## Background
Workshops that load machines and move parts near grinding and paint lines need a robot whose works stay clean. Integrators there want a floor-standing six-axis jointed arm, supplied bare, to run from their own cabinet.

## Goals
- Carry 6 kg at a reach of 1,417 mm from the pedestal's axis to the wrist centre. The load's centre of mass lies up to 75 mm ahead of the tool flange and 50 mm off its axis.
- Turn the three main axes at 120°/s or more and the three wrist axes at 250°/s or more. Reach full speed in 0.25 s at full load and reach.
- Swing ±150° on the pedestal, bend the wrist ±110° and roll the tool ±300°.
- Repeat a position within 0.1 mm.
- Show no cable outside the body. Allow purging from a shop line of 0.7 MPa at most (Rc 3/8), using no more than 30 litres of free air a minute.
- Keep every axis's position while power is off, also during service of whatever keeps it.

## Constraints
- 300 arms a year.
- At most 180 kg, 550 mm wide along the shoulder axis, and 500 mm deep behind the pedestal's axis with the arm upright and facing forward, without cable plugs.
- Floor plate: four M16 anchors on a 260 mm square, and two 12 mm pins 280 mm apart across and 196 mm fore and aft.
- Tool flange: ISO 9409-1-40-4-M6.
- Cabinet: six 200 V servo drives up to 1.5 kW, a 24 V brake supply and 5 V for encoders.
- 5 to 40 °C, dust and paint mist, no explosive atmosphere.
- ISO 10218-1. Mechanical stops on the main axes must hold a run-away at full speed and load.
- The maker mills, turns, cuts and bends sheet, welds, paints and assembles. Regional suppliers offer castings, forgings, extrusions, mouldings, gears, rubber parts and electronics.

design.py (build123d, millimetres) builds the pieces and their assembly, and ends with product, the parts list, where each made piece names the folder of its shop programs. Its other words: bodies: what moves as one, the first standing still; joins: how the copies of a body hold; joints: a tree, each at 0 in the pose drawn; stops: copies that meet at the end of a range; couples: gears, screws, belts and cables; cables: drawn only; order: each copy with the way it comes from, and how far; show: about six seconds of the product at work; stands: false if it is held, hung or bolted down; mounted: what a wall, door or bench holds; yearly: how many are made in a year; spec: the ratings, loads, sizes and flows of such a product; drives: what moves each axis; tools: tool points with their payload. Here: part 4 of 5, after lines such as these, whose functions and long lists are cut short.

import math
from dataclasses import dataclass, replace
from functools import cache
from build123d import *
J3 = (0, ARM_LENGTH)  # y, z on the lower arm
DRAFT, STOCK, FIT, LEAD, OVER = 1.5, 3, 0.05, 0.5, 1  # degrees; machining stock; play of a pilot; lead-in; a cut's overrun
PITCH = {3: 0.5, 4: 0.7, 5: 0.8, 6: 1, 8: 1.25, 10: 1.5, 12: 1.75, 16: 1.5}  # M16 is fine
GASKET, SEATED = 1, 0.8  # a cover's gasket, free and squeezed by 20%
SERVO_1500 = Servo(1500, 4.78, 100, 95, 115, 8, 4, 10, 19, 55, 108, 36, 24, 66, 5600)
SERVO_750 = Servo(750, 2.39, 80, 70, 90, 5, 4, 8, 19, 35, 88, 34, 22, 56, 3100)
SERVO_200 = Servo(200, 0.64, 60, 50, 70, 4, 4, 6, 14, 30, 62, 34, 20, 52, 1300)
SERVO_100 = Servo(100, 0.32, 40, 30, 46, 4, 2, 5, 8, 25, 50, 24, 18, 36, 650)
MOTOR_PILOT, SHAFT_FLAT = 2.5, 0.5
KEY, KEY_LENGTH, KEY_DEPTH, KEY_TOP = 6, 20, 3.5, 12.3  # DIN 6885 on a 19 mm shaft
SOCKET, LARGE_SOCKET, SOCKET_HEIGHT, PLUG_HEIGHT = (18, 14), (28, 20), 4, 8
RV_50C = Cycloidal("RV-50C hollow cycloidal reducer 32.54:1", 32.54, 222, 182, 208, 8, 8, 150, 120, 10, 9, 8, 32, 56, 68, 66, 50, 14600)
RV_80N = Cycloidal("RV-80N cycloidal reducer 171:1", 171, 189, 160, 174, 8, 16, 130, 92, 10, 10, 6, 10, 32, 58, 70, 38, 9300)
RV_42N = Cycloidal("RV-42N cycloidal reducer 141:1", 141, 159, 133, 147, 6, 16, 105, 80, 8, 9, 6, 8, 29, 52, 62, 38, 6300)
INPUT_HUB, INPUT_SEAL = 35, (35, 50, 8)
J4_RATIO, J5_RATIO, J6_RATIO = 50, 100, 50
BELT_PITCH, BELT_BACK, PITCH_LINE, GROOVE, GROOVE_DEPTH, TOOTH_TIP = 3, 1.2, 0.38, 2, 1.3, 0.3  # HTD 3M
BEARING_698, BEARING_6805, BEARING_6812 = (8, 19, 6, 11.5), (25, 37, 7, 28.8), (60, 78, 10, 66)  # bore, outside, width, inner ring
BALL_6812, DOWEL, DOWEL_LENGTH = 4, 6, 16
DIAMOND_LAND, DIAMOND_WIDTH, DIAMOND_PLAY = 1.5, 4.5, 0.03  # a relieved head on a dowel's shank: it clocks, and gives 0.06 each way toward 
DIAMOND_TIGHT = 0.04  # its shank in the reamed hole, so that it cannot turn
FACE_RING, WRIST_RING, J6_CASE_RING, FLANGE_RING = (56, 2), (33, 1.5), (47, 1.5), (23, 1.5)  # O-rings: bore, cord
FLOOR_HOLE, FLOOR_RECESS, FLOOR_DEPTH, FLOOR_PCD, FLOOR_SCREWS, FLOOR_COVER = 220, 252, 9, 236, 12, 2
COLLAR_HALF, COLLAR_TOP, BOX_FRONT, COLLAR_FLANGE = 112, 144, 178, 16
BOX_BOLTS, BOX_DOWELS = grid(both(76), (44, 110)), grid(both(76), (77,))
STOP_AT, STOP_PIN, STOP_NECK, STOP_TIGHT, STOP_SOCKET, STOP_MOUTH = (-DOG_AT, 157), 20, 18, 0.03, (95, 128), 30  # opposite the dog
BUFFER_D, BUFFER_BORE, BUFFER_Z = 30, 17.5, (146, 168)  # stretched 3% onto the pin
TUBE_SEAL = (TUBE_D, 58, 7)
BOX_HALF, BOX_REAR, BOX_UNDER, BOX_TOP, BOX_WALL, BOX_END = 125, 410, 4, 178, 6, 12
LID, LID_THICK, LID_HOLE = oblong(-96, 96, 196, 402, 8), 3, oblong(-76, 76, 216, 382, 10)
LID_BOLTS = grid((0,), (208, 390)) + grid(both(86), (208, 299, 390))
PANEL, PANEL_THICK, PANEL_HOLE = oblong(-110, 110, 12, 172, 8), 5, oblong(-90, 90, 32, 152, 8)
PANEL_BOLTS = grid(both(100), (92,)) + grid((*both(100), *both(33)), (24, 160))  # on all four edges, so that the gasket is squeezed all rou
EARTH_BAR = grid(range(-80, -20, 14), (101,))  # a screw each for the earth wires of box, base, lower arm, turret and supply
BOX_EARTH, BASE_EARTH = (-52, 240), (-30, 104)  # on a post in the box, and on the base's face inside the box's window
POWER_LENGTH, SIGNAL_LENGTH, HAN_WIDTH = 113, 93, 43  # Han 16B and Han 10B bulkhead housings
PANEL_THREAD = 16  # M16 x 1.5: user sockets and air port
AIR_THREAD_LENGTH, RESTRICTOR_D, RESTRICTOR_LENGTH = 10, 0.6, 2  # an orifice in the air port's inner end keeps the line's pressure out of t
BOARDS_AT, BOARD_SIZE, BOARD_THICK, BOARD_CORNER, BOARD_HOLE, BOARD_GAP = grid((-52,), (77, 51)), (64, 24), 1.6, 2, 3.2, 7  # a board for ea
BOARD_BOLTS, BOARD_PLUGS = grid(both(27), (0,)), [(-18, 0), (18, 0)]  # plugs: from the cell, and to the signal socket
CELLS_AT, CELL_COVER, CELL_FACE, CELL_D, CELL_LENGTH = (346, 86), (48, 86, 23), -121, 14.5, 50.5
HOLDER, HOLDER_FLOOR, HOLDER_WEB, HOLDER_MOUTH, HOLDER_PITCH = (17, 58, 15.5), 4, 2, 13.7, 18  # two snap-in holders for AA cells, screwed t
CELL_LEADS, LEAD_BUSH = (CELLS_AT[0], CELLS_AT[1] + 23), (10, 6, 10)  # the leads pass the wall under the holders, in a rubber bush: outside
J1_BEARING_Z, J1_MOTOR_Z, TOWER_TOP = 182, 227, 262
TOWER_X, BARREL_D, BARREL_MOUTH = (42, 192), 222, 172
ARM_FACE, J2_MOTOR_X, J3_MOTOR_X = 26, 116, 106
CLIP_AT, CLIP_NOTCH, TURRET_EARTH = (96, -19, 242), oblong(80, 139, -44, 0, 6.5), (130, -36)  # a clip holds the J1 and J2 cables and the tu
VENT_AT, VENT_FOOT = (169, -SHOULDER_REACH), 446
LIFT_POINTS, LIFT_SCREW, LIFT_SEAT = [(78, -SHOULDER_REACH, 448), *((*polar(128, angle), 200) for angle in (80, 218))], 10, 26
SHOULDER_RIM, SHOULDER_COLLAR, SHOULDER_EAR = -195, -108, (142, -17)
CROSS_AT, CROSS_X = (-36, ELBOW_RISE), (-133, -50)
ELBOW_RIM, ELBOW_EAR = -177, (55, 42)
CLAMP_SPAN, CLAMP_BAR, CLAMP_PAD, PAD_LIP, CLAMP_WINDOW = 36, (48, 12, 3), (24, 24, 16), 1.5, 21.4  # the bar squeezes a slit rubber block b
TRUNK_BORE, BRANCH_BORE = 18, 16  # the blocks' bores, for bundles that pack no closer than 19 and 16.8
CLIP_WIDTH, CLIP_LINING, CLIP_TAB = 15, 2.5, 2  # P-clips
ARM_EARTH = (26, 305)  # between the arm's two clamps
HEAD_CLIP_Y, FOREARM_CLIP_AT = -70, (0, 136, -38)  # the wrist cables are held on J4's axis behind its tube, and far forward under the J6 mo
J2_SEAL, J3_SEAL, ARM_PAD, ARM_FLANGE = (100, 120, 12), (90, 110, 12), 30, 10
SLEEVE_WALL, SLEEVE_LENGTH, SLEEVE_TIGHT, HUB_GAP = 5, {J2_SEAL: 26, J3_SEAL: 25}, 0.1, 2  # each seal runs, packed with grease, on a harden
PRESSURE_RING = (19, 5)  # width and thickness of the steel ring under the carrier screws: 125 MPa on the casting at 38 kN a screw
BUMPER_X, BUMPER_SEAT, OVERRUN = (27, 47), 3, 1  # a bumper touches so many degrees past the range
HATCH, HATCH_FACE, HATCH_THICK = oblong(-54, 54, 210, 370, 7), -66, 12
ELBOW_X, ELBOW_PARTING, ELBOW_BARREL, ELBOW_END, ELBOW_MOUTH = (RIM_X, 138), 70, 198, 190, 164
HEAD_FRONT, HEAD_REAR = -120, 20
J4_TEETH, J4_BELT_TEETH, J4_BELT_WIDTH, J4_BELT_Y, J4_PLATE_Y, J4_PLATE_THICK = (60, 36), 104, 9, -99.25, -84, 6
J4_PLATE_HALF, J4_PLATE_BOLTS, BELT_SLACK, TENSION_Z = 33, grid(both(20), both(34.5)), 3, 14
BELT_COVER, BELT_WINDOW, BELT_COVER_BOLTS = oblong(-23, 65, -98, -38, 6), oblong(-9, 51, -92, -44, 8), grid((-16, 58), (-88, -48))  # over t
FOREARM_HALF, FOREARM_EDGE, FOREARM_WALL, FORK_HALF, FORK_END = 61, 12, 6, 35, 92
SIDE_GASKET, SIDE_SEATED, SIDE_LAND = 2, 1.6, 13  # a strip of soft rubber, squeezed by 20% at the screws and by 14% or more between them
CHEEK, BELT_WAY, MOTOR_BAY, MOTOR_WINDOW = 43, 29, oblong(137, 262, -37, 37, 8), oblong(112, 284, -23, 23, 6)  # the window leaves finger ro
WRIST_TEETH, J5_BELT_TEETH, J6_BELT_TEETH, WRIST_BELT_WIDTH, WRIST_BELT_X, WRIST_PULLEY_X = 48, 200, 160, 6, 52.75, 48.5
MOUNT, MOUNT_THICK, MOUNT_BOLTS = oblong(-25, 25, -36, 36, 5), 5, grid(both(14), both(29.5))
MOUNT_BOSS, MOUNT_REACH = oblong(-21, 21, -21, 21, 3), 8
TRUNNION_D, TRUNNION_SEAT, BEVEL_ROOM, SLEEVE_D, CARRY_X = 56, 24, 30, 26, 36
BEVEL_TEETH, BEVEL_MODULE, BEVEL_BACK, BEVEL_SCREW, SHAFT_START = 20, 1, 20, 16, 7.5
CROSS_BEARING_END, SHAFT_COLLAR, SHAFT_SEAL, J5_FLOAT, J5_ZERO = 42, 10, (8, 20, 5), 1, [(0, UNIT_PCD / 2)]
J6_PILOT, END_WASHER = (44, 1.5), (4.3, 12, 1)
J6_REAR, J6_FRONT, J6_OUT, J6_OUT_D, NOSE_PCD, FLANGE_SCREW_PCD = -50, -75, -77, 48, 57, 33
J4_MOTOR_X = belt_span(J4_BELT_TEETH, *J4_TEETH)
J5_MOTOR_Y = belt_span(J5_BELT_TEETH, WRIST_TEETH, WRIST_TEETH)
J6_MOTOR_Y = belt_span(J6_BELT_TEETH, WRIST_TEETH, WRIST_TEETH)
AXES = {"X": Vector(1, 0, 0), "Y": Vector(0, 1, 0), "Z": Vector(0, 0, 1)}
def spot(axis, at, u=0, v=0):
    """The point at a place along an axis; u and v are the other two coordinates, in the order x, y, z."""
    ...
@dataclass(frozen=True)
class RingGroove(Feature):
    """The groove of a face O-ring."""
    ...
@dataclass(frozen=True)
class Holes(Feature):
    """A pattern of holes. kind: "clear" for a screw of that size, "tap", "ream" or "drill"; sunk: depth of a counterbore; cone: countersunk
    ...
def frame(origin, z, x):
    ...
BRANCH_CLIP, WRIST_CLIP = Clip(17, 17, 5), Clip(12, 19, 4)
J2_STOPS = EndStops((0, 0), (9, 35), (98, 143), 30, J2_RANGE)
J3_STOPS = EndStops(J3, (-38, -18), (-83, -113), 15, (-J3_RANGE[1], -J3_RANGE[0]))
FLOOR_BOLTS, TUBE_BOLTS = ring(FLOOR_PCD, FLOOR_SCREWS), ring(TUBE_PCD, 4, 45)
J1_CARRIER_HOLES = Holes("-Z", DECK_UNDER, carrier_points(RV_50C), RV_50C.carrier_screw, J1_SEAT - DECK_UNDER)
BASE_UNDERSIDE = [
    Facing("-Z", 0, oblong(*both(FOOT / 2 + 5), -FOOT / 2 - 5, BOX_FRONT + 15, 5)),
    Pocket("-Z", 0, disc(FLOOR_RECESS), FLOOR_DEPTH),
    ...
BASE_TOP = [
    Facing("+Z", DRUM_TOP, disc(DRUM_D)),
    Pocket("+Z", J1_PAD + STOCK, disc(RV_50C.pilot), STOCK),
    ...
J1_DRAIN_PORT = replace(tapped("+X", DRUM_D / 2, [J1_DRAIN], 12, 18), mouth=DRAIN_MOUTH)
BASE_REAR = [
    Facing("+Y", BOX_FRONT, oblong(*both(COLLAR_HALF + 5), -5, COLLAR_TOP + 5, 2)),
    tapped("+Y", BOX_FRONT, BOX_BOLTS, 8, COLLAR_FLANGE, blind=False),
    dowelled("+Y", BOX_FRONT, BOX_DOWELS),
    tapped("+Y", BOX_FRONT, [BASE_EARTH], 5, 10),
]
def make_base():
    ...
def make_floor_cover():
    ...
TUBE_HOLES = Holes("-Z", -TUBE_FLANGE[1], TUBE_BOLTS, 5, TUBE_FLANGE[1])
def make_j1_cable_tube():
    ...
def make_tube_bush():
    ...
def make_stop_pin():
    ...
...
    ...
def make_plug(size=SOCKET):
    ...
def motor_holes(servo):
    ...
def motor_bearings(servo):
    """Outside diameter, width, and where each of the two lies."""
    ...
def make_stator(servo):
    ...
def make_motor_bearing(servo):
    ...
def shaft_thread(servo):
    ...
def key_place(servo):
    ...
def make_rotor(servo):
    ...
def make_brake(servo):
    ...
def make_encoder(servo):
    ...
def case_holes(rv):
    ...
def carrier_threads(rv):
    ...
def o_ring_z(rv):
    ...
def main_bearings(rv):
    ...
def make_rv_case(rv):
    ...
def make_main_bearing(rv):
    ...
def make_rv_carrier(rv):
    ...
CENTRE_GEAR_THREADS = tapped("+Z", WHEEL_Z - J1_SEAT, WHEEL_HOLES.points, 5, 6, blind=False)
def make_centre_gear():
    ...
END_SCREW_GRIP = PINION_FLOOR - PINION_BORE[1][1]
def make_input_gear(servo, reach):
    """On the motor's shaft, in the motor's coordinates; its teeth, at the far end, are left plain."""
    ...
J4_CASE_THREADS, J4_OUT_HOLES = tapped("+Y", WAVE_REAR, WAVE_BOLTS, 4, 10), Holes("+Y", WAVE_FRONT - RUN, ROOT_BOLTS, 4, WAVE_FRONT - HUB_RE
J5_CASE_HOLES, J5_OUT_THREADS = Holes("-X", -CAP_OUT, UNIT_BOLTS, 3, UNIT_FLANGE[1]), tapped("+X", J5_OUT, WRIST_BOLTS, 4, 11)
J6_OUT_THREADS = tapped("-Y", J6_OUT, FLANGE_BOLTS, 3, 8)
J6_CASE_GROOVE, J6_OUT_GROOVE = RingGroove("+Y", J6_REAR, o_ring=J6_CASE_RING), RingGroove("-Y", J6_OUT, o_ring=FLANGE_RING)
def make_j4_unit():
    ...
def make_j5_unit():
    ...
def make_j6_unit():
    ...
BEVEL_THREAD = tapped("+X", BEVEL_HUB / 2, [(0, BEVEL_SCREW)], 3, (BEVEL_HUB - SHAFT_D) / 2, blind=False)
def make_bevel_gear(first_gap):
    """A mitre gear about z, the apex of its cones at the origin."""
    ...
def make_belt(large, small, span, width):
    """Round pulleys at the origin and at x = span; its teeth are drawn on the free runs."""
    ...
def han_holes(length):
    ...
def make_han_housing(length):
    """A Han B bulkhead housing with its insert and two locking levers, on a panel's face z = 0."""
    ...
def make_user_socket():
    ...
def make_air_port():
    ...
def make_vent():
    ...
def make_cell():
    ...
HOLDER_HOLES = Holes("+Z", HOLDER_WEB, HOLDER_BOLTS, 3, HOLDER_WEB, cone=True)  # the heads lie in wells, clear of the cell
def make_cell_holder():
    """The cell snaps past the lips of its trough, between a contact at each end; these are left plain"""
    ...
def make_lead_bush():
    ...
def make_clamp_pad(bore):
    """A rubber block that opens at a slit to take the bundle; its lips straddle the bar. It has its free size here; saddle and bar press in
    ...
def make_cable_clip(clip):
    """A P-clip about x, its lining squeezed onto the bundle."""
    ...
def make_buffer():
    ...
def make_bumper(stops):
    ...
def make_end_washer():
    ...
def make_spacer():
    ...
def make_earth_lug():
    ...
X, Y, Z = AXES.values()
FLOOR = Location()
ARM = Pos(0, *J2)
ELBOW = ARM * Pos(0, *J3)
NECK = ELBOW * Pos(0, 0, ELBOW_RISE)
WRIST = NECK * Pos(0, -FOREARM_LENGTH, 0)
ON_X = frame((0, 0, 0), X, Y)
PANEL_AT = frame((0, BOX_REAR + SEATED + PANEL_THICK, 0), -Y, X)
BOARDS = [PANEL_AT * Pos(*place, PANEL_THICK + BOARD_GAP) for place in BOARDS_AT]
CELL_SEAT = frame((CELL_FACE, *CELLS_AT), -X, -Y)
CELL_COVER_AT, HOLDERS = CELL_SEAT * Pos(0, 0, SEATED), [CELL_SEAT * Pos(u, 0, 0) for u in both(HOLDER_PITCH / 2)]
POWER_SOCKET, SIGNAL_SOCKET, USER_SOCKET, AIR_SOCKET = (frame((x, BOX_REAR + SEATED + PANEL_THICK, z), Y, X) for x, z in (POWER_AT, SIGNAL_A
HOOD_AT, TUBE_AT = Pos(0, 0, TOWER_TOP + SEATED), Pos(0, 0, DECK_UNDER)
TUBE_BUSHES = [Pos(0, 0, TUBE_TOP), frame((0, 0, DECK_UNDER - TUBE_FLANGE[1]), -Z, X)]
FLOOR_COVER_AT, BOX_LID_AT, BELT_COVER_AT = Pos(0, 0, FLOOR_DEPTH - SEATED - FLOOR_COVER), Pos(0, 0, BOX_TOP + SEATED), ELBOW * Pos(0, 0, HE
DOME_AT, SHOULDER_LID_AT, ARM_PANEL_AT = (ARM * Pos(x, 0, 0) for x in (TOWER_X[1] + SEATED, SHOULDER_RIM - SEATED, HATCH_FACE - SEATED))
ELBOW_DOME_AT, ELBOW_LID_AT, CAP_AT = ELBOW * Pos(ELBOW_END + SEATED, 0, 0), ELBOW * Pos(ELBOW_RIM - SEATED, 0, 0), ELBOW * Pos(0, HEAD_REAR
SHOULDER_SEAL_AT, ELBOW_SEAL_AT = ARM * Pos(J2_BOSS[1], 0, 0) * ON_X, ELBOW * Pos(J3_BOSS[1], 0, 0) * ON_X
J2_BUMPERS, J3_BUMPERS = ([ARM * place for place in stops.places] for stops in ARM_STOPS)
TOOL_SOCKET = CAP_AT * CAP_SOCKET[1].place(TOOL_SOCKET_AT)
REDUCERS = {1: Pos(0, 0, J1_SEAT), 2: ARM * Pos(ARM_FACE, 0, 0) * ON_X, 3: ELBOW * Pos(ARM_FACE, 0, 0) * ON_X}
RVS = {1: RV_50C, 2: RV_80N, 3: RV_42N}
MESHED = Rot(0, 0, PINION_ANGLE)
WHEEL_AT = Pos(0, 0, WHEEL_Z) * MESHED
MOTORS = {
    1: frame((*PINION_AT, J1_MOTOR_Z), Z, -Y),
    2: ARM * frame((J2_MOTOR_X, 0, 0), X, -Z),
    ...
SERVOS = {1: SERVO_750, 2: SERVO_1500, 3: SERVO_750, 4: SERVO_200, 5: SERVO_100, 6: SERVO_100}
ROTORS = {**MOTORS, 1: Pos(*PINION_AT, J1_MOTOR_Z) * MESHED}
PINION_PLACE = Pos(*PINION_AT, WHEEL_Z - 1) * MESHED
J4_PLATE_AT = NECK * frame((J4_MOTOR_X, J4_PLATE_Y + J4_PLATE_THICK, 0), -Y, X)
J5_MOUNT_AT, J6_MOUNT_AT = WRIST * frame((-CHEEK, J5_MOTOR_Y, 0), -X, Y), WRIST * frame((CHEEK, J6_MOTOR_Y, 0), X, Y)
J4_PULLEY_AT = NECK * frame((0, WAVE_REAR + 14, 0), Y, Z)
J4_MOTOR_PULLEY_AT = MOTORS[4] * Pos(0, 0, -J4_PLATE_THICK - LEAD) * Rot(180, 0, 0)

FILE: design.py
WRIST_PULLEYS = [*(WRIST * frame((side * WRIST_PULLEY_X, 0, 0), X * side, Y) for side in (-1, 1)),
                 *(MOTORS[j] * Pos(0, 0, CHEEK - MOUNT_REACH - 2 * WRIST_BELT_X + WRIST_PULLEY_X) for j in (5, 6))]
CROSS_SHAFT_AT, J6_SHAFT_AT = WRIST * ON_X, WRIST * frame((0, 0, 0), -Y, X)
SHAFT_BEARINGS = [shaft * Pos(0, 0, z) for shaft, end in ((CROSS_SHAFT_AT, CROSS_BEARING_END), (J6_SHAFT_AT, -J6_REAR)) for z in (BEVEL_BACK, end - BEARING_698[2])]
SIDE_COVERS = [WRIST * frame((side * (FOREARM_HALF + SIDE_SEATED), 0, 0), X * side, Y) for side in (-1, 1)]
CLAMP_SEATS = [("turret", ARM, SHOULDER_SEAT), *(("lower arm", ARM, seat) for seat in ARM_SEATS), ("elbow", ELBOW, ELBOW_SEAT), *(("base", FLOOR, seat) for seat in BOX_SEATS)]
CLAMPS = [link * seat.on_top(seat.centre, seat.slant) for _, link, seat in CLAMP_SEATS]
WRIST_CLIPS = [NECK * frame((0, HEAD_CLIP_Y, 0), Z, Y), WRIST * frame(FOREARM_CLIP_AT, -X, Y)]
PLATE_LUGS = [PANEL_AT * Pos(*point, PANEL_THICK) * Rot(0, 0, 90) for point in EARTH_BAR]
BOX_LUG, BASE_LUG = BOX_SEATS[0].on_top(BOX_EARTH, 110), frame(spot("Y", BOX_FRONT, *BASE_EARTH), Y, -X)
TURRET_LUG, ARM_LUG = Pos(*TURRET_EARTH, CLIP_TAPS.at) * Rot(0, 0, 150), ARM * ARM_SEATS[0].on_top(ARM_EARTH, -120)
LUGS = [BASE_LUG, TURRET_LUG, ARM_LUG, BOX_LUG, *PLATE_LUGS]
FACE_RINGS = [link * groove.ring_place for link, setup in ((FLOOR, BASE_TOP), (FLOOR, BASE_UNDERSIDE), (ARM, ARM_REDUCER_SIDE)) for groove in setup if isinstance(groove, RingGroove)]
WRIST_RINGS = [WRIST * groove.ring_place for groove in WRIST_J5_SIDE + WRIST_J6_SIDE + WRIST_FRONT if isinstance(groove, RingGroove)]
SMALL_POWER_PLUGS = [joint for joint in MOTORS if power_socket(SERVOS[joint]) == SOCKET]


def pin_place(holes, number, mate):
    """A pin in one of the holes, with its x toward the pilot or pin at mate."""
    point = holes.points[number]
    return frame(holes.place(point, DOWEL_LENGTH / 2).position, AXES[holes.axis] * holes.sign, spot(holes.axis, 0, *mate) - spot(holes.axis, 0, *point))


PINS = {  # the piece that each is pressed into, its body, and its place
    "Dowel": [("Base-1", "base", pin_place(BASE_REAR[2], 0, BOX_DOWELS[1]))],
    "Diamond pin": [("Base-1", "base", pin_place(BASE_TOP[3], 0, (0, 0))), ("Base-1", "base", pin_place(BASE_REAR[2], 1, BOX_DOWELS[0])),
                    ("Lower arm-1", "lower arm", ARM * pin_place(J2_HUB_SEAT[2], 0, (0, 0))), ("Lower arm-1", "lower arm", ARM * pin_place(J3_HUB_SEAT[2], 0, J3)),
                    ("Forearm-1", "forearm", WRIST * pin_place(FOREARM_ROOT[3], 0, (0, 0)))],
}


def pad_places(bore):
    return [place * Pos(0, 0, -CLAMP_WINDOW / 2) for place, (_, _, seat) in zip(CLAMPS, CLAMP_SEATS) if seat.bore == bore]


def plug_place(joint, which):
    return MOTORS[joint] * Pos(0, *sockets(SERVOS[joint])[which])


def input_seal_place(joint):
    return MOTORS[joint] * Pos(0, 0, -MOTOR_PILOT - 1) * Rot(180, 0, 0)


BLUE, GREY, YELLOW, BLACK, ZINC = "#3f7fc4 paint", "#8e8e98 paint", "#d2c75a paint", "blackened steel", "zinc steel"


@dataclass(frozen=True)
class Screws:
    """Screws in a pattern of holes of the piece (or pieces) at `at`; `raised` lifts their heads off that pattern's face."""
    body: str
    at: object
    holes: Holes
    length: int
    standard: str = "ISO4762"
    finish: str = BLACK
    raised: float = 0

    @property
    def places(self):
        return [at * self.holes.place(point, self.holes.sunk - self.raised) for at in (self.at if isinstance(self.at, list) else [self.at]) for point in self.holes.points]

    @property
    def bought(self):
        return f"{self.standard} M{self.holes.size}x{self.length}"


def set_screw(body, at, holes, length, shaft):
    """Its tip bears on the flat of a shaft of that diameter."""
    return Screws(body, at, holes, length, "ISO4026", raised=shaft / 2 - SHAFT_FLAT + length - holes.at)


def pulley_screws(body, at, pulley):
    return set_screw(body, [at, at * Rot(0, 0, 90) * Pos(SHAFT_FLAT, 0, 0)], pulley.set_screws[0], 6, pulley.bore)


def end_screw(joint):
    return Screws(f"J{joint} rotor", ROTORS[joint], shaft_thread(SERVOS[joint]), 30, raised=END_SCREW_GRIP)


def grease_plug(body, at, holes, finish=BLUE):
    return Screws(body, at, holes, holes.size, "ISO4026", finish, -2)


def plate_holes(points, size, thickness):
    return Holes("+Z", thickness, points, size, thickness)


LUG_HOLE = plate_holes([(0, 0)], 5, 1)
# Class 12.9 on reducers, motors and the dog. Set screws, end screws and those of bumpers, wheel, flange and J4 tube go in with threadlocker; plugs go in with thread sealant.
# Joints that are not opened in service (rear box, ducts, cross tube, neck, forearm root) are closed with liquid flange sealant.
SCREWS = {
    "J1 carrier screw": Screws("base", FLOOR, J1_CARRIER_HOLES, 35),
    "Cable tube screw": Screws("base", TUBE_AT, TUBE_HOLES, 12),
    "Floor cover screw": Screws("base", FLOOR_COVER_AT, Holes("-Z", 0, FLOOR_BOLTS, 5, FLOOR_COVER), 10),
    "J1 drain plug": grease_plug("base", FLOOR, J1_DRAIN_PORT),
    "Box screw": Screws("base", FLOOR, BOX_HOLES, 25),
    "Box lid screw": Screws("base", BOX_LID_AT, plate_holes(LID_BOLTS, 5, LID_THICK), 12, "ISO7380", BLUE),
    "Connector plate screw": Screws("base", PANEL_AT, Holes("-Z", 0, PANEL_BOLTS, 5, PANEL_THICK), 16),
    "Power socket screw": Screws("base", POWER_SOCKET, han_holes(POWER_LENGTH), 10, finish=ZINC),
    "Signal socket screw": Screws("base", SIGNAL_SOCKET, han_holes(SIGNAL_LENGTH), 10, finish=ZINC),
    "Board screw": Screws("base", BOARDS, plate_holes(BOARD_BOLTS, 3, BOARD_THICK), 12, finish=ZINC),
    "Earth screw": Screws("base", PLATE_LUGS, LUG_HOLE, 6, finish=ZINC),
    "Base earth screw": Screws("base", BASE_LUG, LUG_HOLE, 8, finish=ZINC),
    "Box earth screw": Screws("base", BOX_LUG, LUG_HOLE, 8, finish=ZINC),
    "Box clamp screw": Screws("base", CLAMPS[4:], CLAMP_HOLES, 10, "ISO7380", ZINC),
    "Cell holder screw": Screws("base", HOLDERS, HOLDER_HOLES, 8, "ISO10642", ZINC),
    "Battery cover screw": Screws("base", CELL_COVER_AT, CELL_HOLES, 25, finish=BLUE),
    "J1 case screw": Screws("turret", REDUCERS[1], case_holes(RV_50C), 40),
    "J1 wheel screw": Screws("J1 input", WHEEL_AT, WHEEL_HOLES, 20, "ISO10642"),
    "J1 pinion screw": end_screw(1),
    "J1 motor screw": Screws("turret", MOTORS[1], motor_holes(SERVO_750), 20),
    "J1 hood screw": Screws("turret", HOOD_AT, HOOD_HOLES, 16),
    "J1 grease plug": grease_plug("turret", FLOOR, TURRET_PORTS[0]),
    "Lifting thread plug": grease_plug("turret", [Pos(point) for point in LIFT_POINTS], LIFT_THREAD),
    "Stop dog screw": Screws("turret", FLOOR, DOG_HOLES, 45, finish=BLUE),
    "Cable clip screw": Screws("turret", Pos(CLIP_AT), BRANCH_CLIP.hole, 10, finish=ZINC),
    "Turret earth screw": Screws("turret", TURRET_LUG, LUG_HOLE, 8, finish=ZINC),
    "J2 case screw": Screws("turret", REDUCERS[2], case_holes(RV_80N), 40),
    "J2 input gear screw": end_screw(2),
    "J2 motor screw": Screws("turret", MOTORS[2], motor_holes(SERVO_1500), 18),
    "J2 fill plug": grease_plug("turret", FLOOR, TURRET_PORTS[1]),
    "J2 drain plug": grease_plug("turret", FLOOR, TURRET_PORTS[2]),
    "Shoulder dome screw": Screws("turret", DOME_AT, DOME_HOLES[0], 20, finish=BLUE),
    "Shoulder duct screw": Screws("turret", ARM, PORT_HOLES, 20),
    "Shoulder clamp screw": Screws("turret", CLAMPS[0], CLAMP_HOLES, 10, "ISO7380", ZINC),
    "Shoulder lid screw": Screws("turret", SHOULDER_LID_AT, SHOULDER_LID_HOLES[0], 12, finish=BLUE),
    "J2 carrier screw": Screws("lower arm", ARM, J2_HUB_OPEN[-1], 40, raised=PRESSURE_RING[1]),
    "J3 carrier screw": Screws("lower arm", ARM, J3_HUB_OPEN[-1], 35, raised=PRESSURE_RING[1]),
    "J2 outlet plug": grease_plug("lower arm", ARM, J2_HUB_OPEN[-2], BLACK),
    "J3 outlet plug": grease_plug("lower arm", ARM, J3_HUB_OPEN[-2], BLACK),
    "J2 stop screw": Screws("lower arm", J2_BUMPERS, J2_STOPS.holes, 10),
    "J3 stop screw": Screws("lower arm", J3_BUMPERS, J3_STOPS.holes, 10, "ISO7380"),
    "User thread plug": grease_plug("lower arm", ARM, ARM_USER_TAPS),
    "Arm clamp screw": Screws("lower arm", CLAMPS[1:3], CLAMP_HOLES, 10, "ISO7380", ZINC),
    "Arm earth screw": Screws("lower arm", ARM_LUG, LUG_HOLE, 8, finish=ZINC),
    "Arm panel screw": Screws("lower arm", ARM_PANEL_AT, HATCH_HOLES[0], 16, finish=BLUE),
    "Arm drain plug": Screws("lower arm", ARM, ARM_DRAIN_TAP, 8, "ISO4026", BLACK, -4),
    "J3 case screw": Screws("elbow", REDUCERS[3], case_holes(RV_42N), 35),
    "J3 input gear screw": end_screw(3),
    "J3 motor screw": Screws("elbow", MOTORS[3], motor_holes(SERVO_750), 16),
    "J3 fill plug": grease_plug("elbow", ELBOW, ELBOW_PORTS[0]),
    "J3 drain plug": grease_plug("elbow", ELBOW, ELBOW_PORTS[1]),
    "Head plug": Screws("elbow", ELBOW, HEAD_PLUG_SEAT[1], 10, finish=BLUE),
    "Belt cover screw": Screws("elbow", BELT_COVER_AT, plate_holes(BELT_COVER_BOLTS, 4, LID_THICK), 12, "ISO7380", BLUE),
    "J4 tension screw": Screws("elbow", ELBOW, TENSION_HOLE, 25),
    "Elbow dome screw": Screws("elbow", ELBOW_DOME_AT, ELBOW_DOME_HOLES[0], 16, finish=BLUE),
    "Elbow duct screw": Screws("elbow", ELBOW, CROSS_DUCT_HOLES, 110),
    "Elbow clamp screw": Screws("elbow", CLAMPS[3], CLAMP_HOLES, 10, "ISO7380", ZINC),
    "Head clip screw": Screws("elbow", WRIST_CLIPS[0], WRIST_CLIP.hole, 10, finish=ZINC),
    "Elbow lid screw": Screws("elbow", ELBOW_LID_AT, ELBOW_LID_HOLES[0], 12, finish=BLUE),
    "Elbow cap screw": Screws("elbow", CAP_AT, CAP_HOLES[0], 16, finish=BLUE),
    "Neck screw": Screws("elbow", NECK, NECK_HOLES, 20, finish=BLUE),
    "J4 case screw": Screws("elbow", NECK, WAVE_HOLES, 16),
    "J4 motor screw": Screws("elbow", MOTORS[4], motor_holes(SERVO_200), 12),
    "J4 plate screw": Screws("elbow", J4_PLATE_AT, Holes("-Z", 0, J4_PLATE_BOLTS, 4, J4_PLATE_THICK), 14),
    "J4 pulley set screw": pulley_screws("J4 input", J4_PULLEY_AT, J4_PULLEY),
    "J4 motor set screw": pulley_screws("J4 rotor", J4_MOTOR_PULLEY_AT, J4_MOTOR_PULLEY),
    "J4 tube screw": Screws("forearm", NECK, J4_TUBE_HOLES, 8),
    "Forearm clip screw": Screws("forearm", WRIST_CLIPS[1], WRIST_CLIP.hole, 10, finish=ZINC),
    "Forearm root screw": Screws("forearm", NECK, J4_OUT_HOLES, 40),
    "J5 case screw": Screws("forearm", WRIST, J5_CASE_HOLES, 12),
    "Bearing cap screw": Screws("forearm", WRIST, BEARING_CAP_HOLES, 12),
    "J5 zero plug": Screws("forearm", WRIST, ZERO_PORT, 5, "ISO4026"),
    "J5 motor screw": Screws("forearm", MOTORS[5], motor_holes(SERVO_100), 12),
    "J6 motor screw": Screws("forearm", MOTORS[6], motor_holes(SERVO_100), 12),
    "J5 mount screw": Screws("forearm", J5_MOUNT_AT, plate_holes(MOUNT_BOLTS, 4, MOUNT_THICK), 12),
    "J6 mount screw": Screws("forearm", J6_MOUNT_AT, plate_holes(MOUNT_BOLTS, 4, MOUNT_THICK), 12),
    "J5 cover screw": Screws("forearm", SIDE_COVERS[0], SIDE_HOLES, 12, "ISO10642", GREY),
    "J6 cover screw": Screws("forearm", SIDE_COVERS[1], SIDE_HOLES, 12, "ISO10642", GREY),
    "J5 cover middle screw": Screws("forearm", SIDE_COVERS[0], MIDDLE_HOLES, 12, "ISO10642"),
    "J6 cover middle screw": Screws("forearm", SIDE_COVERS[1], MIDDLE_HOLES, 12, "ISO10642"),
    "J5 cover tip screw": Screws("forearm", SIDE_COVERS[0], TIP_HOLES, 12, "ISO10642", GREY),
    "J6 cover tip screw": Screws("forearm", SIDE_COVERS[1], TIP_HOLES, 12, "ISO10642", GREY),
    "J5 pulley set screw": pulley_screws("J5 input", WRIST_PULLEYS[0], WRIST_PULLEY),
    "J6 pulley set screw": pulley_screws("cross shaft", WRIST_PULLEYS[1], WRIST_PULLEY),
    "J5 motor set screw": pulley_screws("J5 rotor", WRIST_PULLEYS[2], WRIST_PULLEY),
    "J6 motor set screw": pulley_screws("J6 rotor", WRIST_PULLEYS[3], WRIST_PULLEY),
    "Cross bevel set screw": set_screw("cross shaft", CROSS_SHAFT_AT, BEVEL_THREAD, 4, SHAFT_D),
    "J6 bevel set screw": set_screw("J6 input", J6_SHAFT_AT, BEVEL_THREAD, 4, SHAFT_D),
    "J5 output screw": Screws("wrist", WRIST, TRUNNION_HOLES, 55),
    "Wrist grease plug": grease_plug("wrist", WRIST, WRIST_PORTS[0], GREY),
    "Wrist drain plug": grease_plug("wrist", WRIST, WRIST_PORTS[1], GREY),
    "J6 generator screw": Screws("J6 input", J6_SHAFT_AT, GENERATOR_TAP, 8, raised=LEAD + END_WASHER[2]),
    "Nose screw": Screws("wrist", WRIST, NOSE_HOLES, 45, finish=ZINC),
    "Flange screw": Screws("flange", WRIST, FLANGE_HOLES, 16, finish=YELLOW),
}


def screws(name):
    pattern = SCREWS[name]
    return [place * make_screw(pattern.standard, pattern.holes.size, pattern.length) for place in pattern.places]


def joints_with(servo):
    return [joint for joint in SERVOS if SERVOS[joint] is servo]


def on_motors(servo, piece, places=MOTORS):
    return [places[joint] * piece for joint in joints_with(servo)]


def motor_bearing_copies(servo):
    piece = make_motor_bearing(servo)
    return [MOTORS[joint] * Pos(0, 0, z) * piece for joint in joints_with(servo) for z in motor_bearings(servo)[2]]


def main_bearing_copies(joint):
    piece = make_main_bearing(RVS[joint])
    return [REDUCERS[joint] * Pos(0, 0, z) * piece for z in main_bearings(RVS[joint])]


def placed(piece, places):
    return [place * piece for place in places]


if __name__ == "__main__":
    j4_unit, j5_unit, j6_unit = make_j4_unit(), make_j5_unit(), make_j6_unit()
    assembly = Compound(children=[
        make_base(),  # Base-1
        FLOOR_COVER_AT * make_floor_cover(),  # Floor cover-1
        TUBE_AT * make_j1_cable_tube(),  # J1 cable tube-1
        *placed(make_tube_bush(), TUBE_BUSHES),  # Tube bush
        Pos(*STOP_AT, STOP_SOCKET[0]) * make_stop_pin(),  # Stop pin-1
        Pos(*STOP_AT, BUFFER_Z[0]) * make_buffer(),  # Stop buffer-1
        make_rear_box(),  # Rear box-1
        BOX_LID_AT * make_box_lid(),  # Box lid-1
        PANEL_AT * make_connector_plate(),  # Connector plate-1
        POWER_SOCKET * make_han_housing(POWER_LENGTH),  # Power socket-1
        SIGNAL_SOCKET * make_han_housing(SIGNAL_LENGTH),  # Signal socket-1
        *placed(make_user_socket(), [USER_SOCKET, TOOL_SOCKET]),  # User socket
        AIR_SOCKET * make_air_port(),  # Air port-1
        *placed(make_earth_lug(), LUGS),  # Earth lug
        *placed(make_spacer(), [board * Pos(*point, -BOARD_GAP) for board in BOARDS for point in BOARD_BOLTS]),  # Board spacer
        *placed(make_battery_board(), BOARDS),  # Battery board
        Pos(CELL_FACE, *CELL_LEADS) * ON_X * make_lead_bush(),  # Lead bush-1
        *placed(make_cell_holder(), HOLDERS),  # Cell holder
        *placed(make_cell(), [holder * frame((0, -CELL_LENGTH / 2, HOLDER_FLOOR + CELL_D / 2), Y, X) for holder in HOLDERS]),  # Backup cell
        CELL_COVER_AT * make_battery_cover(),  # Battery cover-1
        *placed(make_dowel(), [place for _, _, place in PINS["Dowel"]]),  # Dowel
        *placed(make_diamond_pin(), [place for _, _, place in PINS["Diamond pin"]]),  # Diamond pin
        make_turret(),  # Turret-1
        make_stop_dog(),  # Stop dog-1
        Pos(CLIP_AT) * make_cable_clip(BRANCH_CLIP),  # Cable clip-1
        REDUCERS[1] * make_rv_case(RV_50C),  # J1 reducer case-1
        REDUCERS[1] * make_rv_carrier(RV_50C),  # J1 reducer carrier-1
        *main_bearing_copies(1),  # J1 main bearing
        REDUCERS[1] * MESHED * make_centre_gear(),  # J1 centre gear-1
        REDUCERS[1] * Pos(0, 0, o_ring_z(RV_50C)) * make_o_ring(o_ring_bore(RV_50C)),  # J1 O-ring-1
        *placed(make_o_ring(*FACE_RING), FACE_RINGS),  # Face O-ring
        WHEEL_AT * make_j1_wheel(),  # J1 wheel-1
        PINION_PLACE * make_j1_pinion(),  # J1 pinion-1
        Pos(0, 0, J1_BEARING_Z) * make_inner_ring(BEARING_6812, BALL_6812),  # Centre gear bearing inner-1
        Pos(0, 0, J1_BEARING_Z) * make_outer_ring(BEARING_6812, BALL_6812),  # Centre gear bearing outer-1

        Pos(0, 0, TUBE_SEAL_Z + TUBE_SEAL[2]) * Rot(180, 0, 0) * make_lip_seal(TUBE_SEAL),  # Cable tube seal-1
        HOOD_AT * make_j1_hood(),  # J1 hood-1
        Pos(*VENT_AT, VENT_FOOT) * make_vent(),  # Vent-1
        REDUCERS[2] * make_rv_case(RV_80N),  # J2 reducer case-1
        REDUCERS[2] * make_rv_carrier(RV_80N),  # J2 reducer carrier-1
        *main_bearing_copies(2),  # J2 main bearing
        ROTORS[2] * make_input_gear(SERVO_1500, J2_MOTOR_X - ARM_FACE - 4),  # J2 input gear-1
        REDUCERS[2] * Pos(0, 0, o_ring_z(RV_80N)) * make_o_ring(o_ring_bore(RV_80N)),  # J2 O-ring-1
        DOME_AT * make_shoulder_dome(),  # Shoulder dome-1
        ARM * make_shoulder_duct(),  # Shoulder duct-1
        SHOULDER_LID_AT * make_shoulder_lid(),  # Shoulder duct lid-1
        *placed(make_cable_clamp(), CLAMPS),  # Cable clamp
        *placed(make_clamp_pad(TRUNK_BORE), pad_places(TRUNK_BORE)),  # Clamp pad
        *placed(make_clamp_pad(BRANCH_BORE), pad_places(BRANCH_BORE)),  # Branch clamp pad
        *placed(make_cable_clip(WRIST_CLIP), WRIST_CLIPS),  # Wrist cable clip
        ARM * make_lower_arm(),  # Lower arm-1
        *placed(make_bumper(J2_STOPS), J2_BUMPERS),  # J2 stop bumper
        *placed(make_bumper(J3_STOPS), J3_BUMPERS),  # J3 stop bumper
        ARM_PANEL_AT * make_arm_panel(),  # Arm panel-1
        ARM * Pos(ARM_FLANGE - PRESSURE_RING[1], 0, 0) * ON_X * make_j2_pressure_ring(),  # J2 pressure ring-1
        ELBOW * Pos(ARM_FLANGE - PRESSURE_RING[1], 0, 0) * ON_X * make_j3_pressure_ring(),  # J3 pressure ring-1
        SHOULDER_SEAL_AT * make_lip_seal(J2_SEAL),  # Shoulder duct seal-1
        SHOULDER_SEAL_AT * Pos(0, 0, J2_SEAL[2]) * make_shoulder_guide_ring(),  # Shoulder guide ring-1
        SHOULDER_SEAL_AT * Pos(0, 0, -HUB_GAP) * make_wear_sleeve(J2_SEAL),  # Shoulder wear sleeve-1
        ELBOW_SEAL_AT * make_lip_seal(J3_SEAL),  # Elbow duct seal-1
        ELBOW_SEAL_AT * Pos(0, 0, J3_SEAL[2]) * make_elbow_guide_ring(),  # Elbow guide ring-1
        ELBOW_SEAL_AT * Pos(0, 0, -HUB_GAP) * make_wear_sleeve(J3_SEAL),  # Elbow wear sleeve-1
        ELBOW * make_elbow_housing(),  # Elbow housing-1
        REDUCERS[3] * make_rv_case(RV_42N),  # J3 reducer case-1
        REDUCERS[3] * make_rv_carrier(RV_42N),  # J3 reducer carrier-1
        *main_bearing_copies(3),  # J3 main bearing
        ROTORS[3] * make_input_gear(SERVO_750, J3_MOTOR_X - ARM_FACE - 4),  # J3 input gear-1
        REDUCERS[3] * Pos(0, 0, o_ring_z(RV_42N)) * make_o_ring(o_ring_bore(RV_42N)),  # J3 O-ring-1
        *placed(make_lip_seal(INPUT_SEAL), [input_seal_place(joint) for joint in RVS]),  # Input seal
        *placed(make_key(), [ROTORS[joint] * key_place(SERVOS[joint]) for joint in RVS]),  # Motor key
        ELBOW_DOME_AT * make_elbow_dome(),  # Elbow dome-1
        CAP_AT * make_elbow_cap(),  # Elbow cap-1
        BELT_COVER_AT * make_belt_cover(),  # Belt cover-1
        ELBOW * Pos(CROSS_X[0], *CROSS_AT) * ON_X * make_cross_tube(),  # Cross tube-1
        ELBOW * make_elbow_duct(),  # Elbow duct-1
        ELBOW_LID_AT * make_elbow_lid(),  # Elbow duct lid-1
        NECK * make_neck(),  # Neck-1
        NECK * j4_unit[0],  # J4 unit case-1
        NECK * j4_unit[1],  # J4 crossed-roller bearing-1
        NECK * j4_unit[2],  # J4 unit output-1
        NECK * j4_unit[3],  # J4 wave generator-1
        J4_PULLEY_AT * make_j4_pulley(),  # J4 pulley-1
        J4_MOTOR_PULLEY_AT * make_j4_motor_pulley(),  # J4 motor pulley-1
        J4_PLATE_AT * make_j4_motor_plate(),  # J4 motor plate-1
        NECK * frame((0, J4_BELT_Y, 0), Y, X) * make_belt(J4_PULLEY, J4_MOTOR_PULLEY, J4_MOTOR_X, J4_BELT_WIDTH),  # J4 belt-1
        NECK * make_forearm_hub(),  # Forearm hub-1
        NECK * make_j4_cable_tube(),  # J4 cable tube-1
        WRIST * make_forearm(),  # Forearm-1
        *placed(make_side_cover(), SIDE_COVERS),  # Side cover
        *placed(make_wrist_motor_mount(), [J5_MOUNT_AT, J6_MOUNT_AT]),  # Wrist motor mount
        *placed(make_wrist_pulley(), WRIST_PULLEYS),  # Wrist pulley
        WRIST * Pos(-WRIST_BELT_X, 0, 0) * ON_X * make_belt(WRIST_PULLEY, WRIST_PULLEY, J5_MOTOR_Y, WRIST_BELT_WIDTH),  # J5 belt-1
        WRIST * Pos(WRIST_BELT_X, 0, 0) * ON_X * make_belt(WRIST_PULLEY, WRIST_PULLEY, J6_MOTOR_Y, WRIST_BELT_WIDTH),  # J6 belt-1
        WRIST * j5_unit[0],  # J5 unit case-1
        WRIST * j5_unit[1],  # J5 crossed-roller bearing-1
        WRIST * j5_unit[2],  # J5 unit output-1
        WRIST * j5_unit[3],  # J5 wave generator-1
        WRIST * make_bearing_cap(),  # Bearing cap-1
        CROSS_SHAFT_AT * Pos(0, 0, CARRY_X) * make_inner_ring(BEARING_6805),  # Trunnion bearing inner-1
        CROSS_SHAFT_AT * Pos(0, 0, CARRY_X) * make_outer_ring(BEARING_6805),  # Trunnion bearing outer-1
        WRIST * make_wrist_body(),  # Wrist body-1
        WRIST * make_trunnion(),  # Trunnion-1
        WRIST * make_j6_sleeve(),  # J6 sleeve-1
        CROSS_SHAFT_AT * make_cross_shaft(),  # Cross shaft-1
        J6_SHAFT_AT * make_j6_shaft(),  # J6 shaft-1
        *placed(make_bevel_gear(90 / BEVEL_TEETH), [CROSS_SHAFT_AT, J6_SHAFT_AT]),  # Mitre gear
        *placed(make_inner_ring(BEARING_698), SHAFT_BEARINGS),  # Shaft bearing inner
        *placed(make_outer_ring(BEARING_698), SHAFT_BEARINGS),  # Shaft bearing outer
        WRIST * j6_unit[0],  # J6 unit case-1
        WRIST * j6_unit[1],  # J6 crossed-roller bearing-1
        WRIST * j6_unit[2],  # J6 unit output-1
        WRIST * j6_unit[3],  # J6 wave generator-1
        WRIST * make_nose(),  # Nose-1
        WRIST * make_tool_flange(),  # Tool flange-1
        J6_SHAFT_AT * Pos(0, 0, GENERATOR_END) * make_end_washer(),  # J6 generator washer-1
        WRIST * frame((CAP_OUT, 0, 0), -X, Y) * make_lip_seal(SHAFT_SEAL),  # Cross shaft seal-1
        *placed(make_o_ring(*WRIST_RING), WRIST_RINGS),  # Wrist O-ring
        WRIST * J6_CASE_GROOVE.ring_place * make_o_ring(*J6_CASE_RING),  # J6 O-ring-1
        WRIST * J6_OUT_GROOVE.ring_place * make_o_ring(*FLANGE_RING),  # Flange O-ring-1
        Pos(0, 0, FLOOR_DEPTH - GASKET) * make_floor_gasket(),  # Floor gasket-1
        Pos(0, 0, BOX_TOP) * make_box_lid_gasket(),  # Box lid gasket-1
        frame((0, BOX_REAR + GASKET, 0), -Y, X) * make_connector_gasket(),  # Connector gasket-1
        CELL_SEAT * make_battery_gasket(),  # Battery gasket-1
        Pos(0, 0, TOWER_TOP) * make_hood_gasket(),  # Hood gasket-1
        ARM * Pos(TOWER_X[1], 0, 0) * ON_X * make_shoulder_dome_gasket(),  # Shoulder dome gasket-1
        ARM * Pos(SHOULDER_RIM - GASKET, 0, 0) * ON_X * make_shoulder_lid_gasket(),  # Shoulder lid gasket-1
        ARM * Pos(HATCH_FACE - GASKET, 0, 0) * ON_X * make_arm_panel_gasket(),  # Arm panel gasket-1
        ELBOW * Pos(ELBOW_RIM - GASKET, 0, 0) * ON_X * make_elbow_lid_gasket(),  # Elbow lid gasket-1
        ELBOW * Pos(ELBOW_END, 0, 0) * ON_X * make_elbow_dome_gasket(),  # Elbow dome gasket-1
        ELBOW * frame((0, HEAD_REAR + GASKET, 0), -Y, X) * make_elbow_cap_gasket(),  # Elbow cap gasket-1
        ELBOW * Pos(0, 0, HEAD_TOP) * make_belt_cover_gasket(),  # Belt cover gasket-1
        *placed(make_side_gasket(), [place * Pos(0, 0, -SIDE_SEATED) for place in SIDE_COVERS]),  # Side gasket
        *on_motors(SERVO_1500, make_stator(SERVO_1500)),  # 1500 W stator
        *on_motors(SERVO_1500, make_rotor(SERVO_1500), ROTORS),  # 1500 W rotor
        *motor_bearing_copies(SERVO_1500),  # 1500 W motor bearing
        *on_motors(SERVO_1500, make_brake(SERVO_1500)),  # 1500 W brake
        *on_motors(SERVO_1500, make_encoder(SERVO_1500)),  # 1500 W encoder
        *on_motors(SERVO_750, make_stator(SERVO_750)),  # 750 W stator
        *on_motors(SERVO_750, make_rotor(SERVO_750), ROTORS),  # 750 W rotor
        *motor_bearing_copies(SERVO_750),  # 750 W motor bearing
        *on_motors(SERVO_750, make_brake(SERVO_750)),  # 750 W brake
        *on_motors(SERVO_750, make_encoder(SERVO_750)),  # 750 W encoder
        *on_motors(SERVO_200, make_stator(SERVO_200)),  # 200 W stator
        *on_motors(SERVO_200, make_rotor(SERVO_200), ROTORS),  # 200 W rotor
        *motor_bearing_copies(SERVO_200),  # 200 W motor bearing
        *on_motors(SERVO_200, make_brake(SERVO_200)),  # 200 W brake
        *on_motors(SERVO_200, make_encoder(SERVO_200)),  # 200 W encoder
        *on_motors(SERVO_100, make_stator(SERVO_100)),  # 100 W stator
        *on_motors(SERVO_100, make_rotor(SERVO_100), ROTORS),  # 100 W rotor
        *motor_bearing_copies(SERVO_100),  # 100 W motor bearing
        *on_motors(SERVO_100, make_brake(SERVO_100)),  # 100 W brake
        *on_motors(SERVO_100, make_encoder(SERVO_100)),  # 100 W encoder
        *placed(make_plug(), [plug_place(joint, 0) for joint in SMALL_POWER_PLUGS]),  # Power plug
        plug_place(2, 0) * make_plug(LARGE_SOCKET),  # Large power plug-1
        *placed(make_plug(), [plug_place(joint, 1) for joint in MOTORS]),  # Encoder plug
        *screws("J1 carrier screw"),  # J1 carrier screw
        *screws("Cable tube screw"),  # Cable tube screw
        *screws("Floor cover screw"),  # Floor cover screw
        *screws("J1 drain plug"),  # J1 drain plug
        *screws("Box screw"),  # Box screw
        *screws("Box lid screw"),  # Box lid screw
        *screws("Connector plate screw"),  # Connector plate screw
        *screws("Power socket screw"),  # Power socket screw
        *screws("Signal socket screw"),  # Signal socket screw
        *screws("Board screw"),  # Board screw
        *screws("Earth screw"),  # Earth screw
        *screws("Base earth screw"),  # Base earth screw
        *screws("Box earth screw"),  # Box earth screw
        *screws("Box clamp screw"),  # Box clamp screw
        *screws("Cell holder screw"),  # Cell holder screw
        *screws("Battery cover screw"),  # Battery cover screw
        *screws("J1 case screw"),  # J1 case screw
        *screws("J1 wheel screw"),  # J1 wheel screw
        *screws("J1 pinion screw"),  # J1 pinion screw
        *screws("J1 motor screw"),  # J1 motor screw
        *screws("J1 hood screw"),  # J1 hood screw
        *screws("J1 grease plug"),  # J1 grease plug
        *screws("Lifting thread plug"),  # Lifting thread plug
        *screws("Stop dog screw"),  # Stop dog screw
        *screws("Cable clip screw"),  # Cable clip screw
        *screws("Turret earth screw"),  # Turret earth screw
        *screws("J2 case screw"),  # J2 case screw
        *screws("J2 input gear screw"),  # J2 input gear screw
        *screws("J2 motor screw"),  # J2 motor screw
        *screws("J2 fill plug"),  # J2 fill plug
        *screws("J2 drain plug"),  # J2 drain plug
        *screws("Shoulder dome screw"),  # Shoulder dome screw
        *screws("Shoulder duct screw"),  # Shoulder duct screw
        *screws("Shoulder clamp screw"),  # Shoulder clamp screw
        *screws("Shoulder lid screw"),  # Shoulder lid screw
        *screws("J2 carrier screw"),  # J2 carrier screw
        *screws("J3 carrier screw"),  # J3 carrier screw
        *screws("J2 outlet plug"),  # J2 outlet plug
        *screws("J3 outlet plug"),  # J3 outlet plug
        *screws("J2 stop screw"),  # J2 stop screw
        *screws("J3 stop screw"),  # J3 stop screw
        *screws("User thread plug"),  # User thread plug
        *screws("Arm clamp screw"),  # Arm clamp screw
        *screws("Arm earth screw"),  # Arm earth screw
        *screws("Arm panel screw"),  # Arm panel screw
        *screws("Arm drain plug"),  # Arm drain plug
        *screws("J3 case screw"),  # J3 case screw
        *screws("J3 input gear screw"),  # J3 input gear screw
        *screws("J3 motor screw"),  # J3 motor screw
        *screws("J3 fill plug"),  # J3 fill plug
        *screws("J3 drain plug"),  # J3 drain plug
        *screws("Head plug"),  # Head plug
        *screws("Belt cover screw"),  # Belt cover screw
        *screws("J4 tension screw"),  # J4 tension screw
        *screws("Elbow dome screw"),  # Elbow dome screw
        *screws("Elbow duct screw"),  # Elbow duct screw
        *screws("Elbow clamp screw"),  # Elbow clamp screw
        *screws("Head clip screw"),  # Head clip screw
        *screws("Elbow lid screw"),  # Elbow lid screw
        *screws("Elbow cap screw"),  # Elbow cap screw
        *screws("Neck screw"),  # Neck screw
        *screws("J4 case screw"),  # J4 case screw
        *screws("J4 motor screw"),  # J4 motor screw
        *screws("J4 plate screw"),  # J4 plate screw
        *screws("J4 pulley set screw"),  # J4 pulley set screw
        *screws("J4 motor set screw"),  # J4 motor set screw
        *screws("J4 tube screw"),  # J4 tube screw
        *screws("Forearm clip screw"),  # Forearm clip screw
        *screws("Forearm root screw"),  # Forearm root screw
        *screws("J5 case screw"),  # J5 case screw
        *screws("Bearing cap screw"),  # Bearing cap screw
        *screws("J5 zero plug"),  # J5 zero plug
        *screws("J5 motor screw"),  # J5 motor screw
        *screws("J6 motor screw"),  # J6 motor screw
        *screws("J5 mount screw"),  # J5 mount screw
        *screws("J6 mount screw"),  # J6 mount screw
        *screws("J5 cover screw"),  # J5 cover screw
        *screws("J6 cover screw"),  # J6 cover screw
        *screws("J5 cover middle screw"),  # J5 cover middle screw
        *screws("J6 cover middle screw"),  # J6 cover middle screw
        *screws("J5 cover tip screw"),  # J5 cover tip screw
        *screws("J6 cover tip screw"),  # J6 cover tip screw
        *screws("J5 pulley set screw"),  # J5 pulley set screw
        *screws("J6 pulley set screw"),  # J6 pulley set screw
        *screws("J5 motor set screw"),  # J5 motor set screw
        *screws("J6 motor set screw"),  # J6 motor set screw
        *screws("Cross bevel set screw"),  # Cross bevel set screw
        *screws("J6 bevel set screw"),  # J6 bevel set screw
        *screws("J5 output screw"),  # J5 output screw
        *screws("Wrist grease plug"),  # Wrist grease plug
        *screws("Wrist drain plug"),  # Wrist drain plug
        *screws("J6 generator screw"),  # J6 generator screw
        *screws("Nose screw"),  # Nose screw
        *screws("Flange screw"),  # Flange screw
    ])


# ================================================================ The product
def each(name, *numbers):
    return [f"{name}-{n}" for n in numbers]


def firsts(*names):
    return [f"{name}-1" for name in names]


def screw_copies(name):
    return each(name, *range(1, len(SCREWS[name].places) + 1))


def motor_part(joint, part):
    return f"{SERVOS[joint].watts} W {part}-{joints_with(SERVOS[joint]).index(joint) + 1}"


def motor_body(joint):
    """The parts of a motor that stand still."""
    nth = joints_with(SERVOS[joint]).index(joint)
    return [*(motor_part(joint, part) for part in ("stator", "brake", "encoder")), *each(f"{SERVOS[joint].watts} W motor bearing", 2 * nth + 1, 2 * nth + 2)]


def plugs(joint):
    return [f"Power plug-{SMALL_POWER_PLUGS.index(joint) + 1}" if joint in SMALL_POWER_PLUGS else "Large power plug-1", f"Encoder plug-{joint}"]


def reducer_case(joint):
    return [f"J{joint} reducer case-1", *each(f"J{joint} main bearing", 1, 2)]


def wave_unit(joint):
    return firsts(*(f"J{joint} {part}" for part in ("unit case", "crossed-roller bearing", "unit output", "wave generator")))


def made(name, material, finish):
    return name, {"folder": name.lower().replace(" ", "_"), "material": material, "finish": finish}


def bought(name, what, grams, finish="steel", material="steel", *threads):
    return name, {"bought": what, "grams": round(grams, 1), "finish": finish, "material": material, **({"threads": [t for group in threads for t in group]} if threads else {})}


def male(size, length):
    return [{"male": True, "d": size, "pitch": PITCH[size], "from": [0, 0, 0], "to": [0, 0, -length]}]


def servo_pieces(servo):
    what = f"AC servo motor 200 V {servo.watts} W {servo.torque} Nm, 3000 rpm rated and 5000 at most, with 24 V brake and 17-bit multi-turn absolute encoder"
    threads = [shaft_thread(servo).threads()] if servo.shaft == SERVO_750.shaft else []
    return [
        bought(f"{servo.watts} W stator", what, 0.52 * servo.grams, "black paint"),
        bought(f"{servo.watts} W rotor", what, 0.22 * servo.grams, "steel", "steel", *threads),
        bought(f"{servo.watts} W motor bearing", what, 0.015 * servo.grams),
        bought(f"{servo.watts} W brake", what, 0.19 * servo.grams, "dark grey paint"),
        bought(f"{servo.watts} W encoder", what, 0.04 * servo.grams, "#b0281e plastic", "PBT-GF30"),
    ]


def rv_pieces(joint):
    rv = RVS[joint]
    drive = bought("J1 centre gear", rv.name, 0.055 * rv.grams, "steel", "steel", CENTRE_GEAR_THREADS.threads()) if joint == 1 else bought(f"J{joint} input gear", rv.name, 280)
    return [
        bought(f"J{joint} reducer case", rv.name, 0.38 * rv.grams, BLACK),
        bought(f"J{joint} reducer carrier", rv.name, 0.52 * rv.grams, BLACK, "steel", carrier_threads(rv).threads()),
        bought(f"J{joint} main bearing", rv.name, 0.025 * rv.grams),
        drive,
        o_ring(f"J{joint} O-ring", (o_ring_bore(rv), 2)),
    ]


def wave_pieces(joint, what, grams, rollers, output=(), case=()):
    return [
        bought(f"J{joint} unit case", what, 0.52 * grams - rollers, "steel", "steel", *case),
        bought(f"J{joint} crossed-roller bearing", what, rollers),
        bought(f"J{joint} unit output", what, 0.3 * grams, "steel", "steel", *output),
        bought(f"J{joint} wave generator", what, 0.18 * grams),
    ]


def lip_seal(name, seal, grams):
    return bought(name, "radial shaft seal DIN 3760 {} x {} x {}".format(*seal), grams, "black rubber", "rubber NBR")


def o_ring(name, size):
    return name, {"bought": "ORING {}x{}".format(*size), "material": "rubber NBR"}


def wear_sleeve(name, seal, grams):
    return bought(name, f"hardened, plunge-ground seal running ring IR {seal[0] - 2 * SLEEVE_WALL} x {seal[0]} x {SLEEVE_LENGTH[seal]}", grams)


def belt(name, teeth, width):
    return bought(name, f"timing belt HTD {teeth * BELT_PITCH}-3M-{width}", teeth * BELT_PITCH * width * 0.0024, "black rubber", "rubber CR")


# The aluminium castings that carry load (lower arm, elbow housing, forearm, wrist body) are solution-treated and aged to T6 before they are machined.
IRON, CAST, BAR, SHEET, STEEL, GEAR_STEEL = "ductile iron", "aluminium A356", "aluminium 6061-T6", "mild steel S235", "steel C45", "case-hardening steel 16MnCr5"
GASKETS = {
    "base": ["Floor gasket", "Box lid gasket", "Connector gasket", "Battery gasket"],
    "turret": ["Hood gasket", "Shoulder dome gasket", "Shoulder lid gasket"],
    "lower arm": ["Arm panel gasket"],
    "elbow": ["Elbow lid gasket", "Elbow dome gasket", "Elbow cap gasket", "Belt cover gasket"],
    "forearm": ["Side gasket"],
}
PAD_NAMES = {TRUNK_BORE: "Clamp pad", BRANCH_BORE: "Branch clamp pad"}
PAD_BORES = [seat.bore for _, _, seat in CLAMP_SEATS]
PADS = [f"{PAD_NAMES[bore]}-{PAD_BORES[:number].count(bore)}" for number, bore in enumerate(PAD_BORES, 1)]
PIECES = dict([
    *(made(name, IRON, BLUE) for name in ("Base", "Turret")),
    *(made(name, CAST, BLUE) for name in ("Rear box", "J1 hood", "Shoulder dome", "Shoulder duct", "Shoulder duct lid", "Lower arm", "Arm panel", "Elbow housing", "Elbow dome", "Elbow cap", "Elbow duct", "Elbow duct lid")),
    *(made(name, CAST, GREY) for name in ("Forearm", "Wrist body")),
    *(made(name, BAR, BLUE) for name in ("Neck", "Cross tube", "Battery cover")),
    *(made(name, BAR, GREY) for name in ("Nose", "Side cover")),
    *(made(name, BAR, "aluminium") for name in ("Forearm hub", "Bearing cap", "J4 pulley", "J4 motor pulley", "Wrist pulley", "Wrist motor mount")),
    *(made(name, SHEET, BLUE) for name in ("Box lid", "Floor cover")),
    *(made(name, SHEET, ZINC) for name in ("Connector plate", "J4 motor plate", "Cable clamp")),
    *(made(name, STEEL, BLACK) for name in ("J1 cable tube", "Trunnion", "J6 sleeve", "Cross shaft", "J6 shaft")),
    made("J4 cable tube", "acetal (POM)", "white plastic"),
    made("Stop dog", STEEL, BLUE),
    made("Tool flange", STEEL, "#d2c75a zinc"),
    *(made(name, GEAR_STEEL, "steel") for name in ("J1 wheel", "J1 pinion")),
    made("Battery board", "FR4", "green plastic"),
    *(made(name, STEEL, BLACK) for name in ("Stop pin", "J2 pressure ring", "J3 pressure ring")),
    *(made(name, "acetal (POM)", "white plastic") for name in ("Tube bush", "Shoulder guide ring", "Elbow guide ring")),
    made("Belt cover", SHEET, BLUE),
    *(made(name, "rubber NBR", "black rubber") for names in GASKETS.values() for name in names),
    *(piece for servo in (SERVO_1500, SERVO_750, SERVO_200, SERVO_100) for piece in servo_pieces(servo)),
    *(piece for joint in RVS for piece in rv_pieces(joint)),
    *wave_pieces(4, f"strain wave reducer unit size 25, {J4_RATIO}:1, hollow shaft, sealed", 2070, 110, case=[J4_CASE_THREADS.threads()]),
    *wave_pieces(5, f"flat strain wave reducer unit size 17, {J5_RATIO}:1, input shaft, sealed", 560, 25, [J5_OUT_THREADS.threads()]),
    *wave_pieces(6, f"flat strain wave reducer unit size 17, {J6_RATIO}:1, sealed output", 460, 15, [J6_OUT_THREADS.threads()]),
    belt("J4 belt", J4_BELT_TEETH, J4_BELT_WIDTH), belt("J5 belt", J5_BELT_TEETH, WRIST_BELT_WIDTH), belt("J6 belt", J6_BELT_TEETH, WRIST_BELT_WIDTH),
    bought("Mitre gear", f"hardened mitre gear module {BEVEL_MODULE}, {BEVEL_TEETH} teeth, bore {SHAFT_D}", 16, BLACK, "steel", BEVEL_THREAD.threads()),
    *((f"Shaft bearing {ring_}", {"bought": "BEARING 698"}) for ring_ in ("inner", "outer")),
    *(bought(f"Trunnion bearing {ring_}", "sealed ball bearing 6805-2RS, 25 x 37 x 7", grams) for ring_, grams in (("inner", 8), ("outer", 14))),
    *(bought(f"Centre gear bearing {ring_}", "ball bearing 6812, 60 x 78 x 10", grams) for ring_, grams in (("inner", 40), ("outer", 65))),
    lip_seal("Cable tube seal", TUBE_SEAL, 10), lip_seal("Input seal", INPUT_SEAL, 11), lip_seal("Shoulder duct seal", J2_SEAL, 60), lip_seal("Elbow duct seal", J3_SEAL, 54),
    bought("Motor key", f"parallel key DIN 6885 A {KEY} x {KEY} x {KEY_LENGTH}", 5.3),
    ("Dowel", {"bought": f"ISO2338 {DOWEL}x{DOWEL_LENGTH}"}),
    bought("Diamond pin", f"hardened and ground diamond locating pin, press-fit shank {DOWEL + DIAMOND_TIGHT}, head {DOWEL - DIAMOND_PLAY}, {DOWEL_LENGTH} long", 2.9),
    lip_seal("Cross shaft seal", SHAFT_SEAL, 2), wear_sleeve("Shoulder wear sleeve", J2_SEAL, 300), wear_sleeve("Elbow wear sleeve", J3_SEAL, 258),
    o_ring("Face O-ring", FACE_RING), o_ring("Wrist O-ring", WRIST_RING), o_ring("J6 O-ring", J6_CASE_RING), o_ring("Flange O-ring", FLANGE_RING),
    bought("J6 generator washer", "large washer ISO 7093, {} x {} x {}".format(*END_WASHER), 0.8),
    bought("Stop buffer", f"polyurethane sleeve 90 Shore A, {BUFFER_D} x {BUFFER_BORE} x {BUFFER_Z[1] - BUFFER_Z[0]}", 12, "black rubber", "TPU"),
    *(bought(name, f"polyurethane bumper block 95 Shore A, {BUMPER_X[1] - BUMPER_X[0]} x {stops.length} x {stops.thick}, steel washers moulded into its two counterbores", grams, "black rubber", "TPU")
      for name, stops, grams in (("J2 stop bumper", J2_STOPS, 30), ("J3 stop bumper", J3_STOPS, 11))),
    *(bought(name, f"rubber-lined P-clip DIN 3016, for {clip.bundle} mm, band {CLIP_WIDTH}", grams, ZINC) for name, clip, grams in (("Cable clip", BRANCH_CLIP, 12), ("Wrist cable clip", WRIST_CLIP, 10))),
    bought("Power plug", "keyed, latching motor plug, 6 poles, 250 V 15 A", 6, "black plastic", "PBT-GF30 V0"),
    bought("Large power plug", "keyed, latching motor plug, 6 poles, 250 V 30 A", 14, "black plastic", "PBT-GF30 V0"),
    bought("Encoder plug", "keyed, latching encoder plug, 7 poles, 50 V 1 A", 5, "grey plastic", "PBT-GF30 V0"),
    *(bought(name, "slit strain-relief grommet {} x {} x {}, bore {}".format(*CLAMP_PAD, bore), 6, "black rubber", "rubber NBR") for bore, name in PAD_NAMES.items()),
    bought("Power socket", "Han 16B bulkhead connector, 32 poles and earth, 500 V 16 A", 260, "grey paint", "aluminium"),
    bought("Signal socket", "Han 10B bulkhead connector, 42 poles, 250 V 10 A", 210, "grey paint", "aluminium"),
    bought("User socket", "M12 panel socket, 8 poles, 30 V 2 A, thread M16 x 1.5", 22, "nickel", "brass", male(PANEL_THREAD, 10)),
    bought("Air port", f"purge air bulkhead fitting Rc 3/8 with {RESTRICTOR_D} mm restrictor, thread M16 x 1.5", 52, "brass", "brass", male(PANEL_THREAD, AIR_THREAD_LENGTH)),
    bought("Vent", "breather vent M12", 60, BLUE, "steel", male(12, 10)),
    bought("Earth lug", "toothed locking ring lug M5, 2.5 mm2", 1, "tin", "copper"),
    bought("Board spacer", f"spacer 6 x 3.2 x {BOARD_GAP}", 1.2, "brass", "brass"),
    bought("Lead bush", "rubber cable bush {} x {} x {}".format(*LEAD_BUSH), 0.7, "black rubber", "rubber NBR"),
    bought("Cell holder", "snap-in holder for one AA cell, with spring contacts, two-core lead and keyed plug", 6, "black plastic", "PP"),
    bought("Backup cell", "lithium cell ER14505 (AA) 3.6 V 2.4 Ah", 18, "blue plastic"),
    *((name, {"bought": pattern.bought, "finish": pattern.finish}) for name, pattern in SCREWS.items()),
])
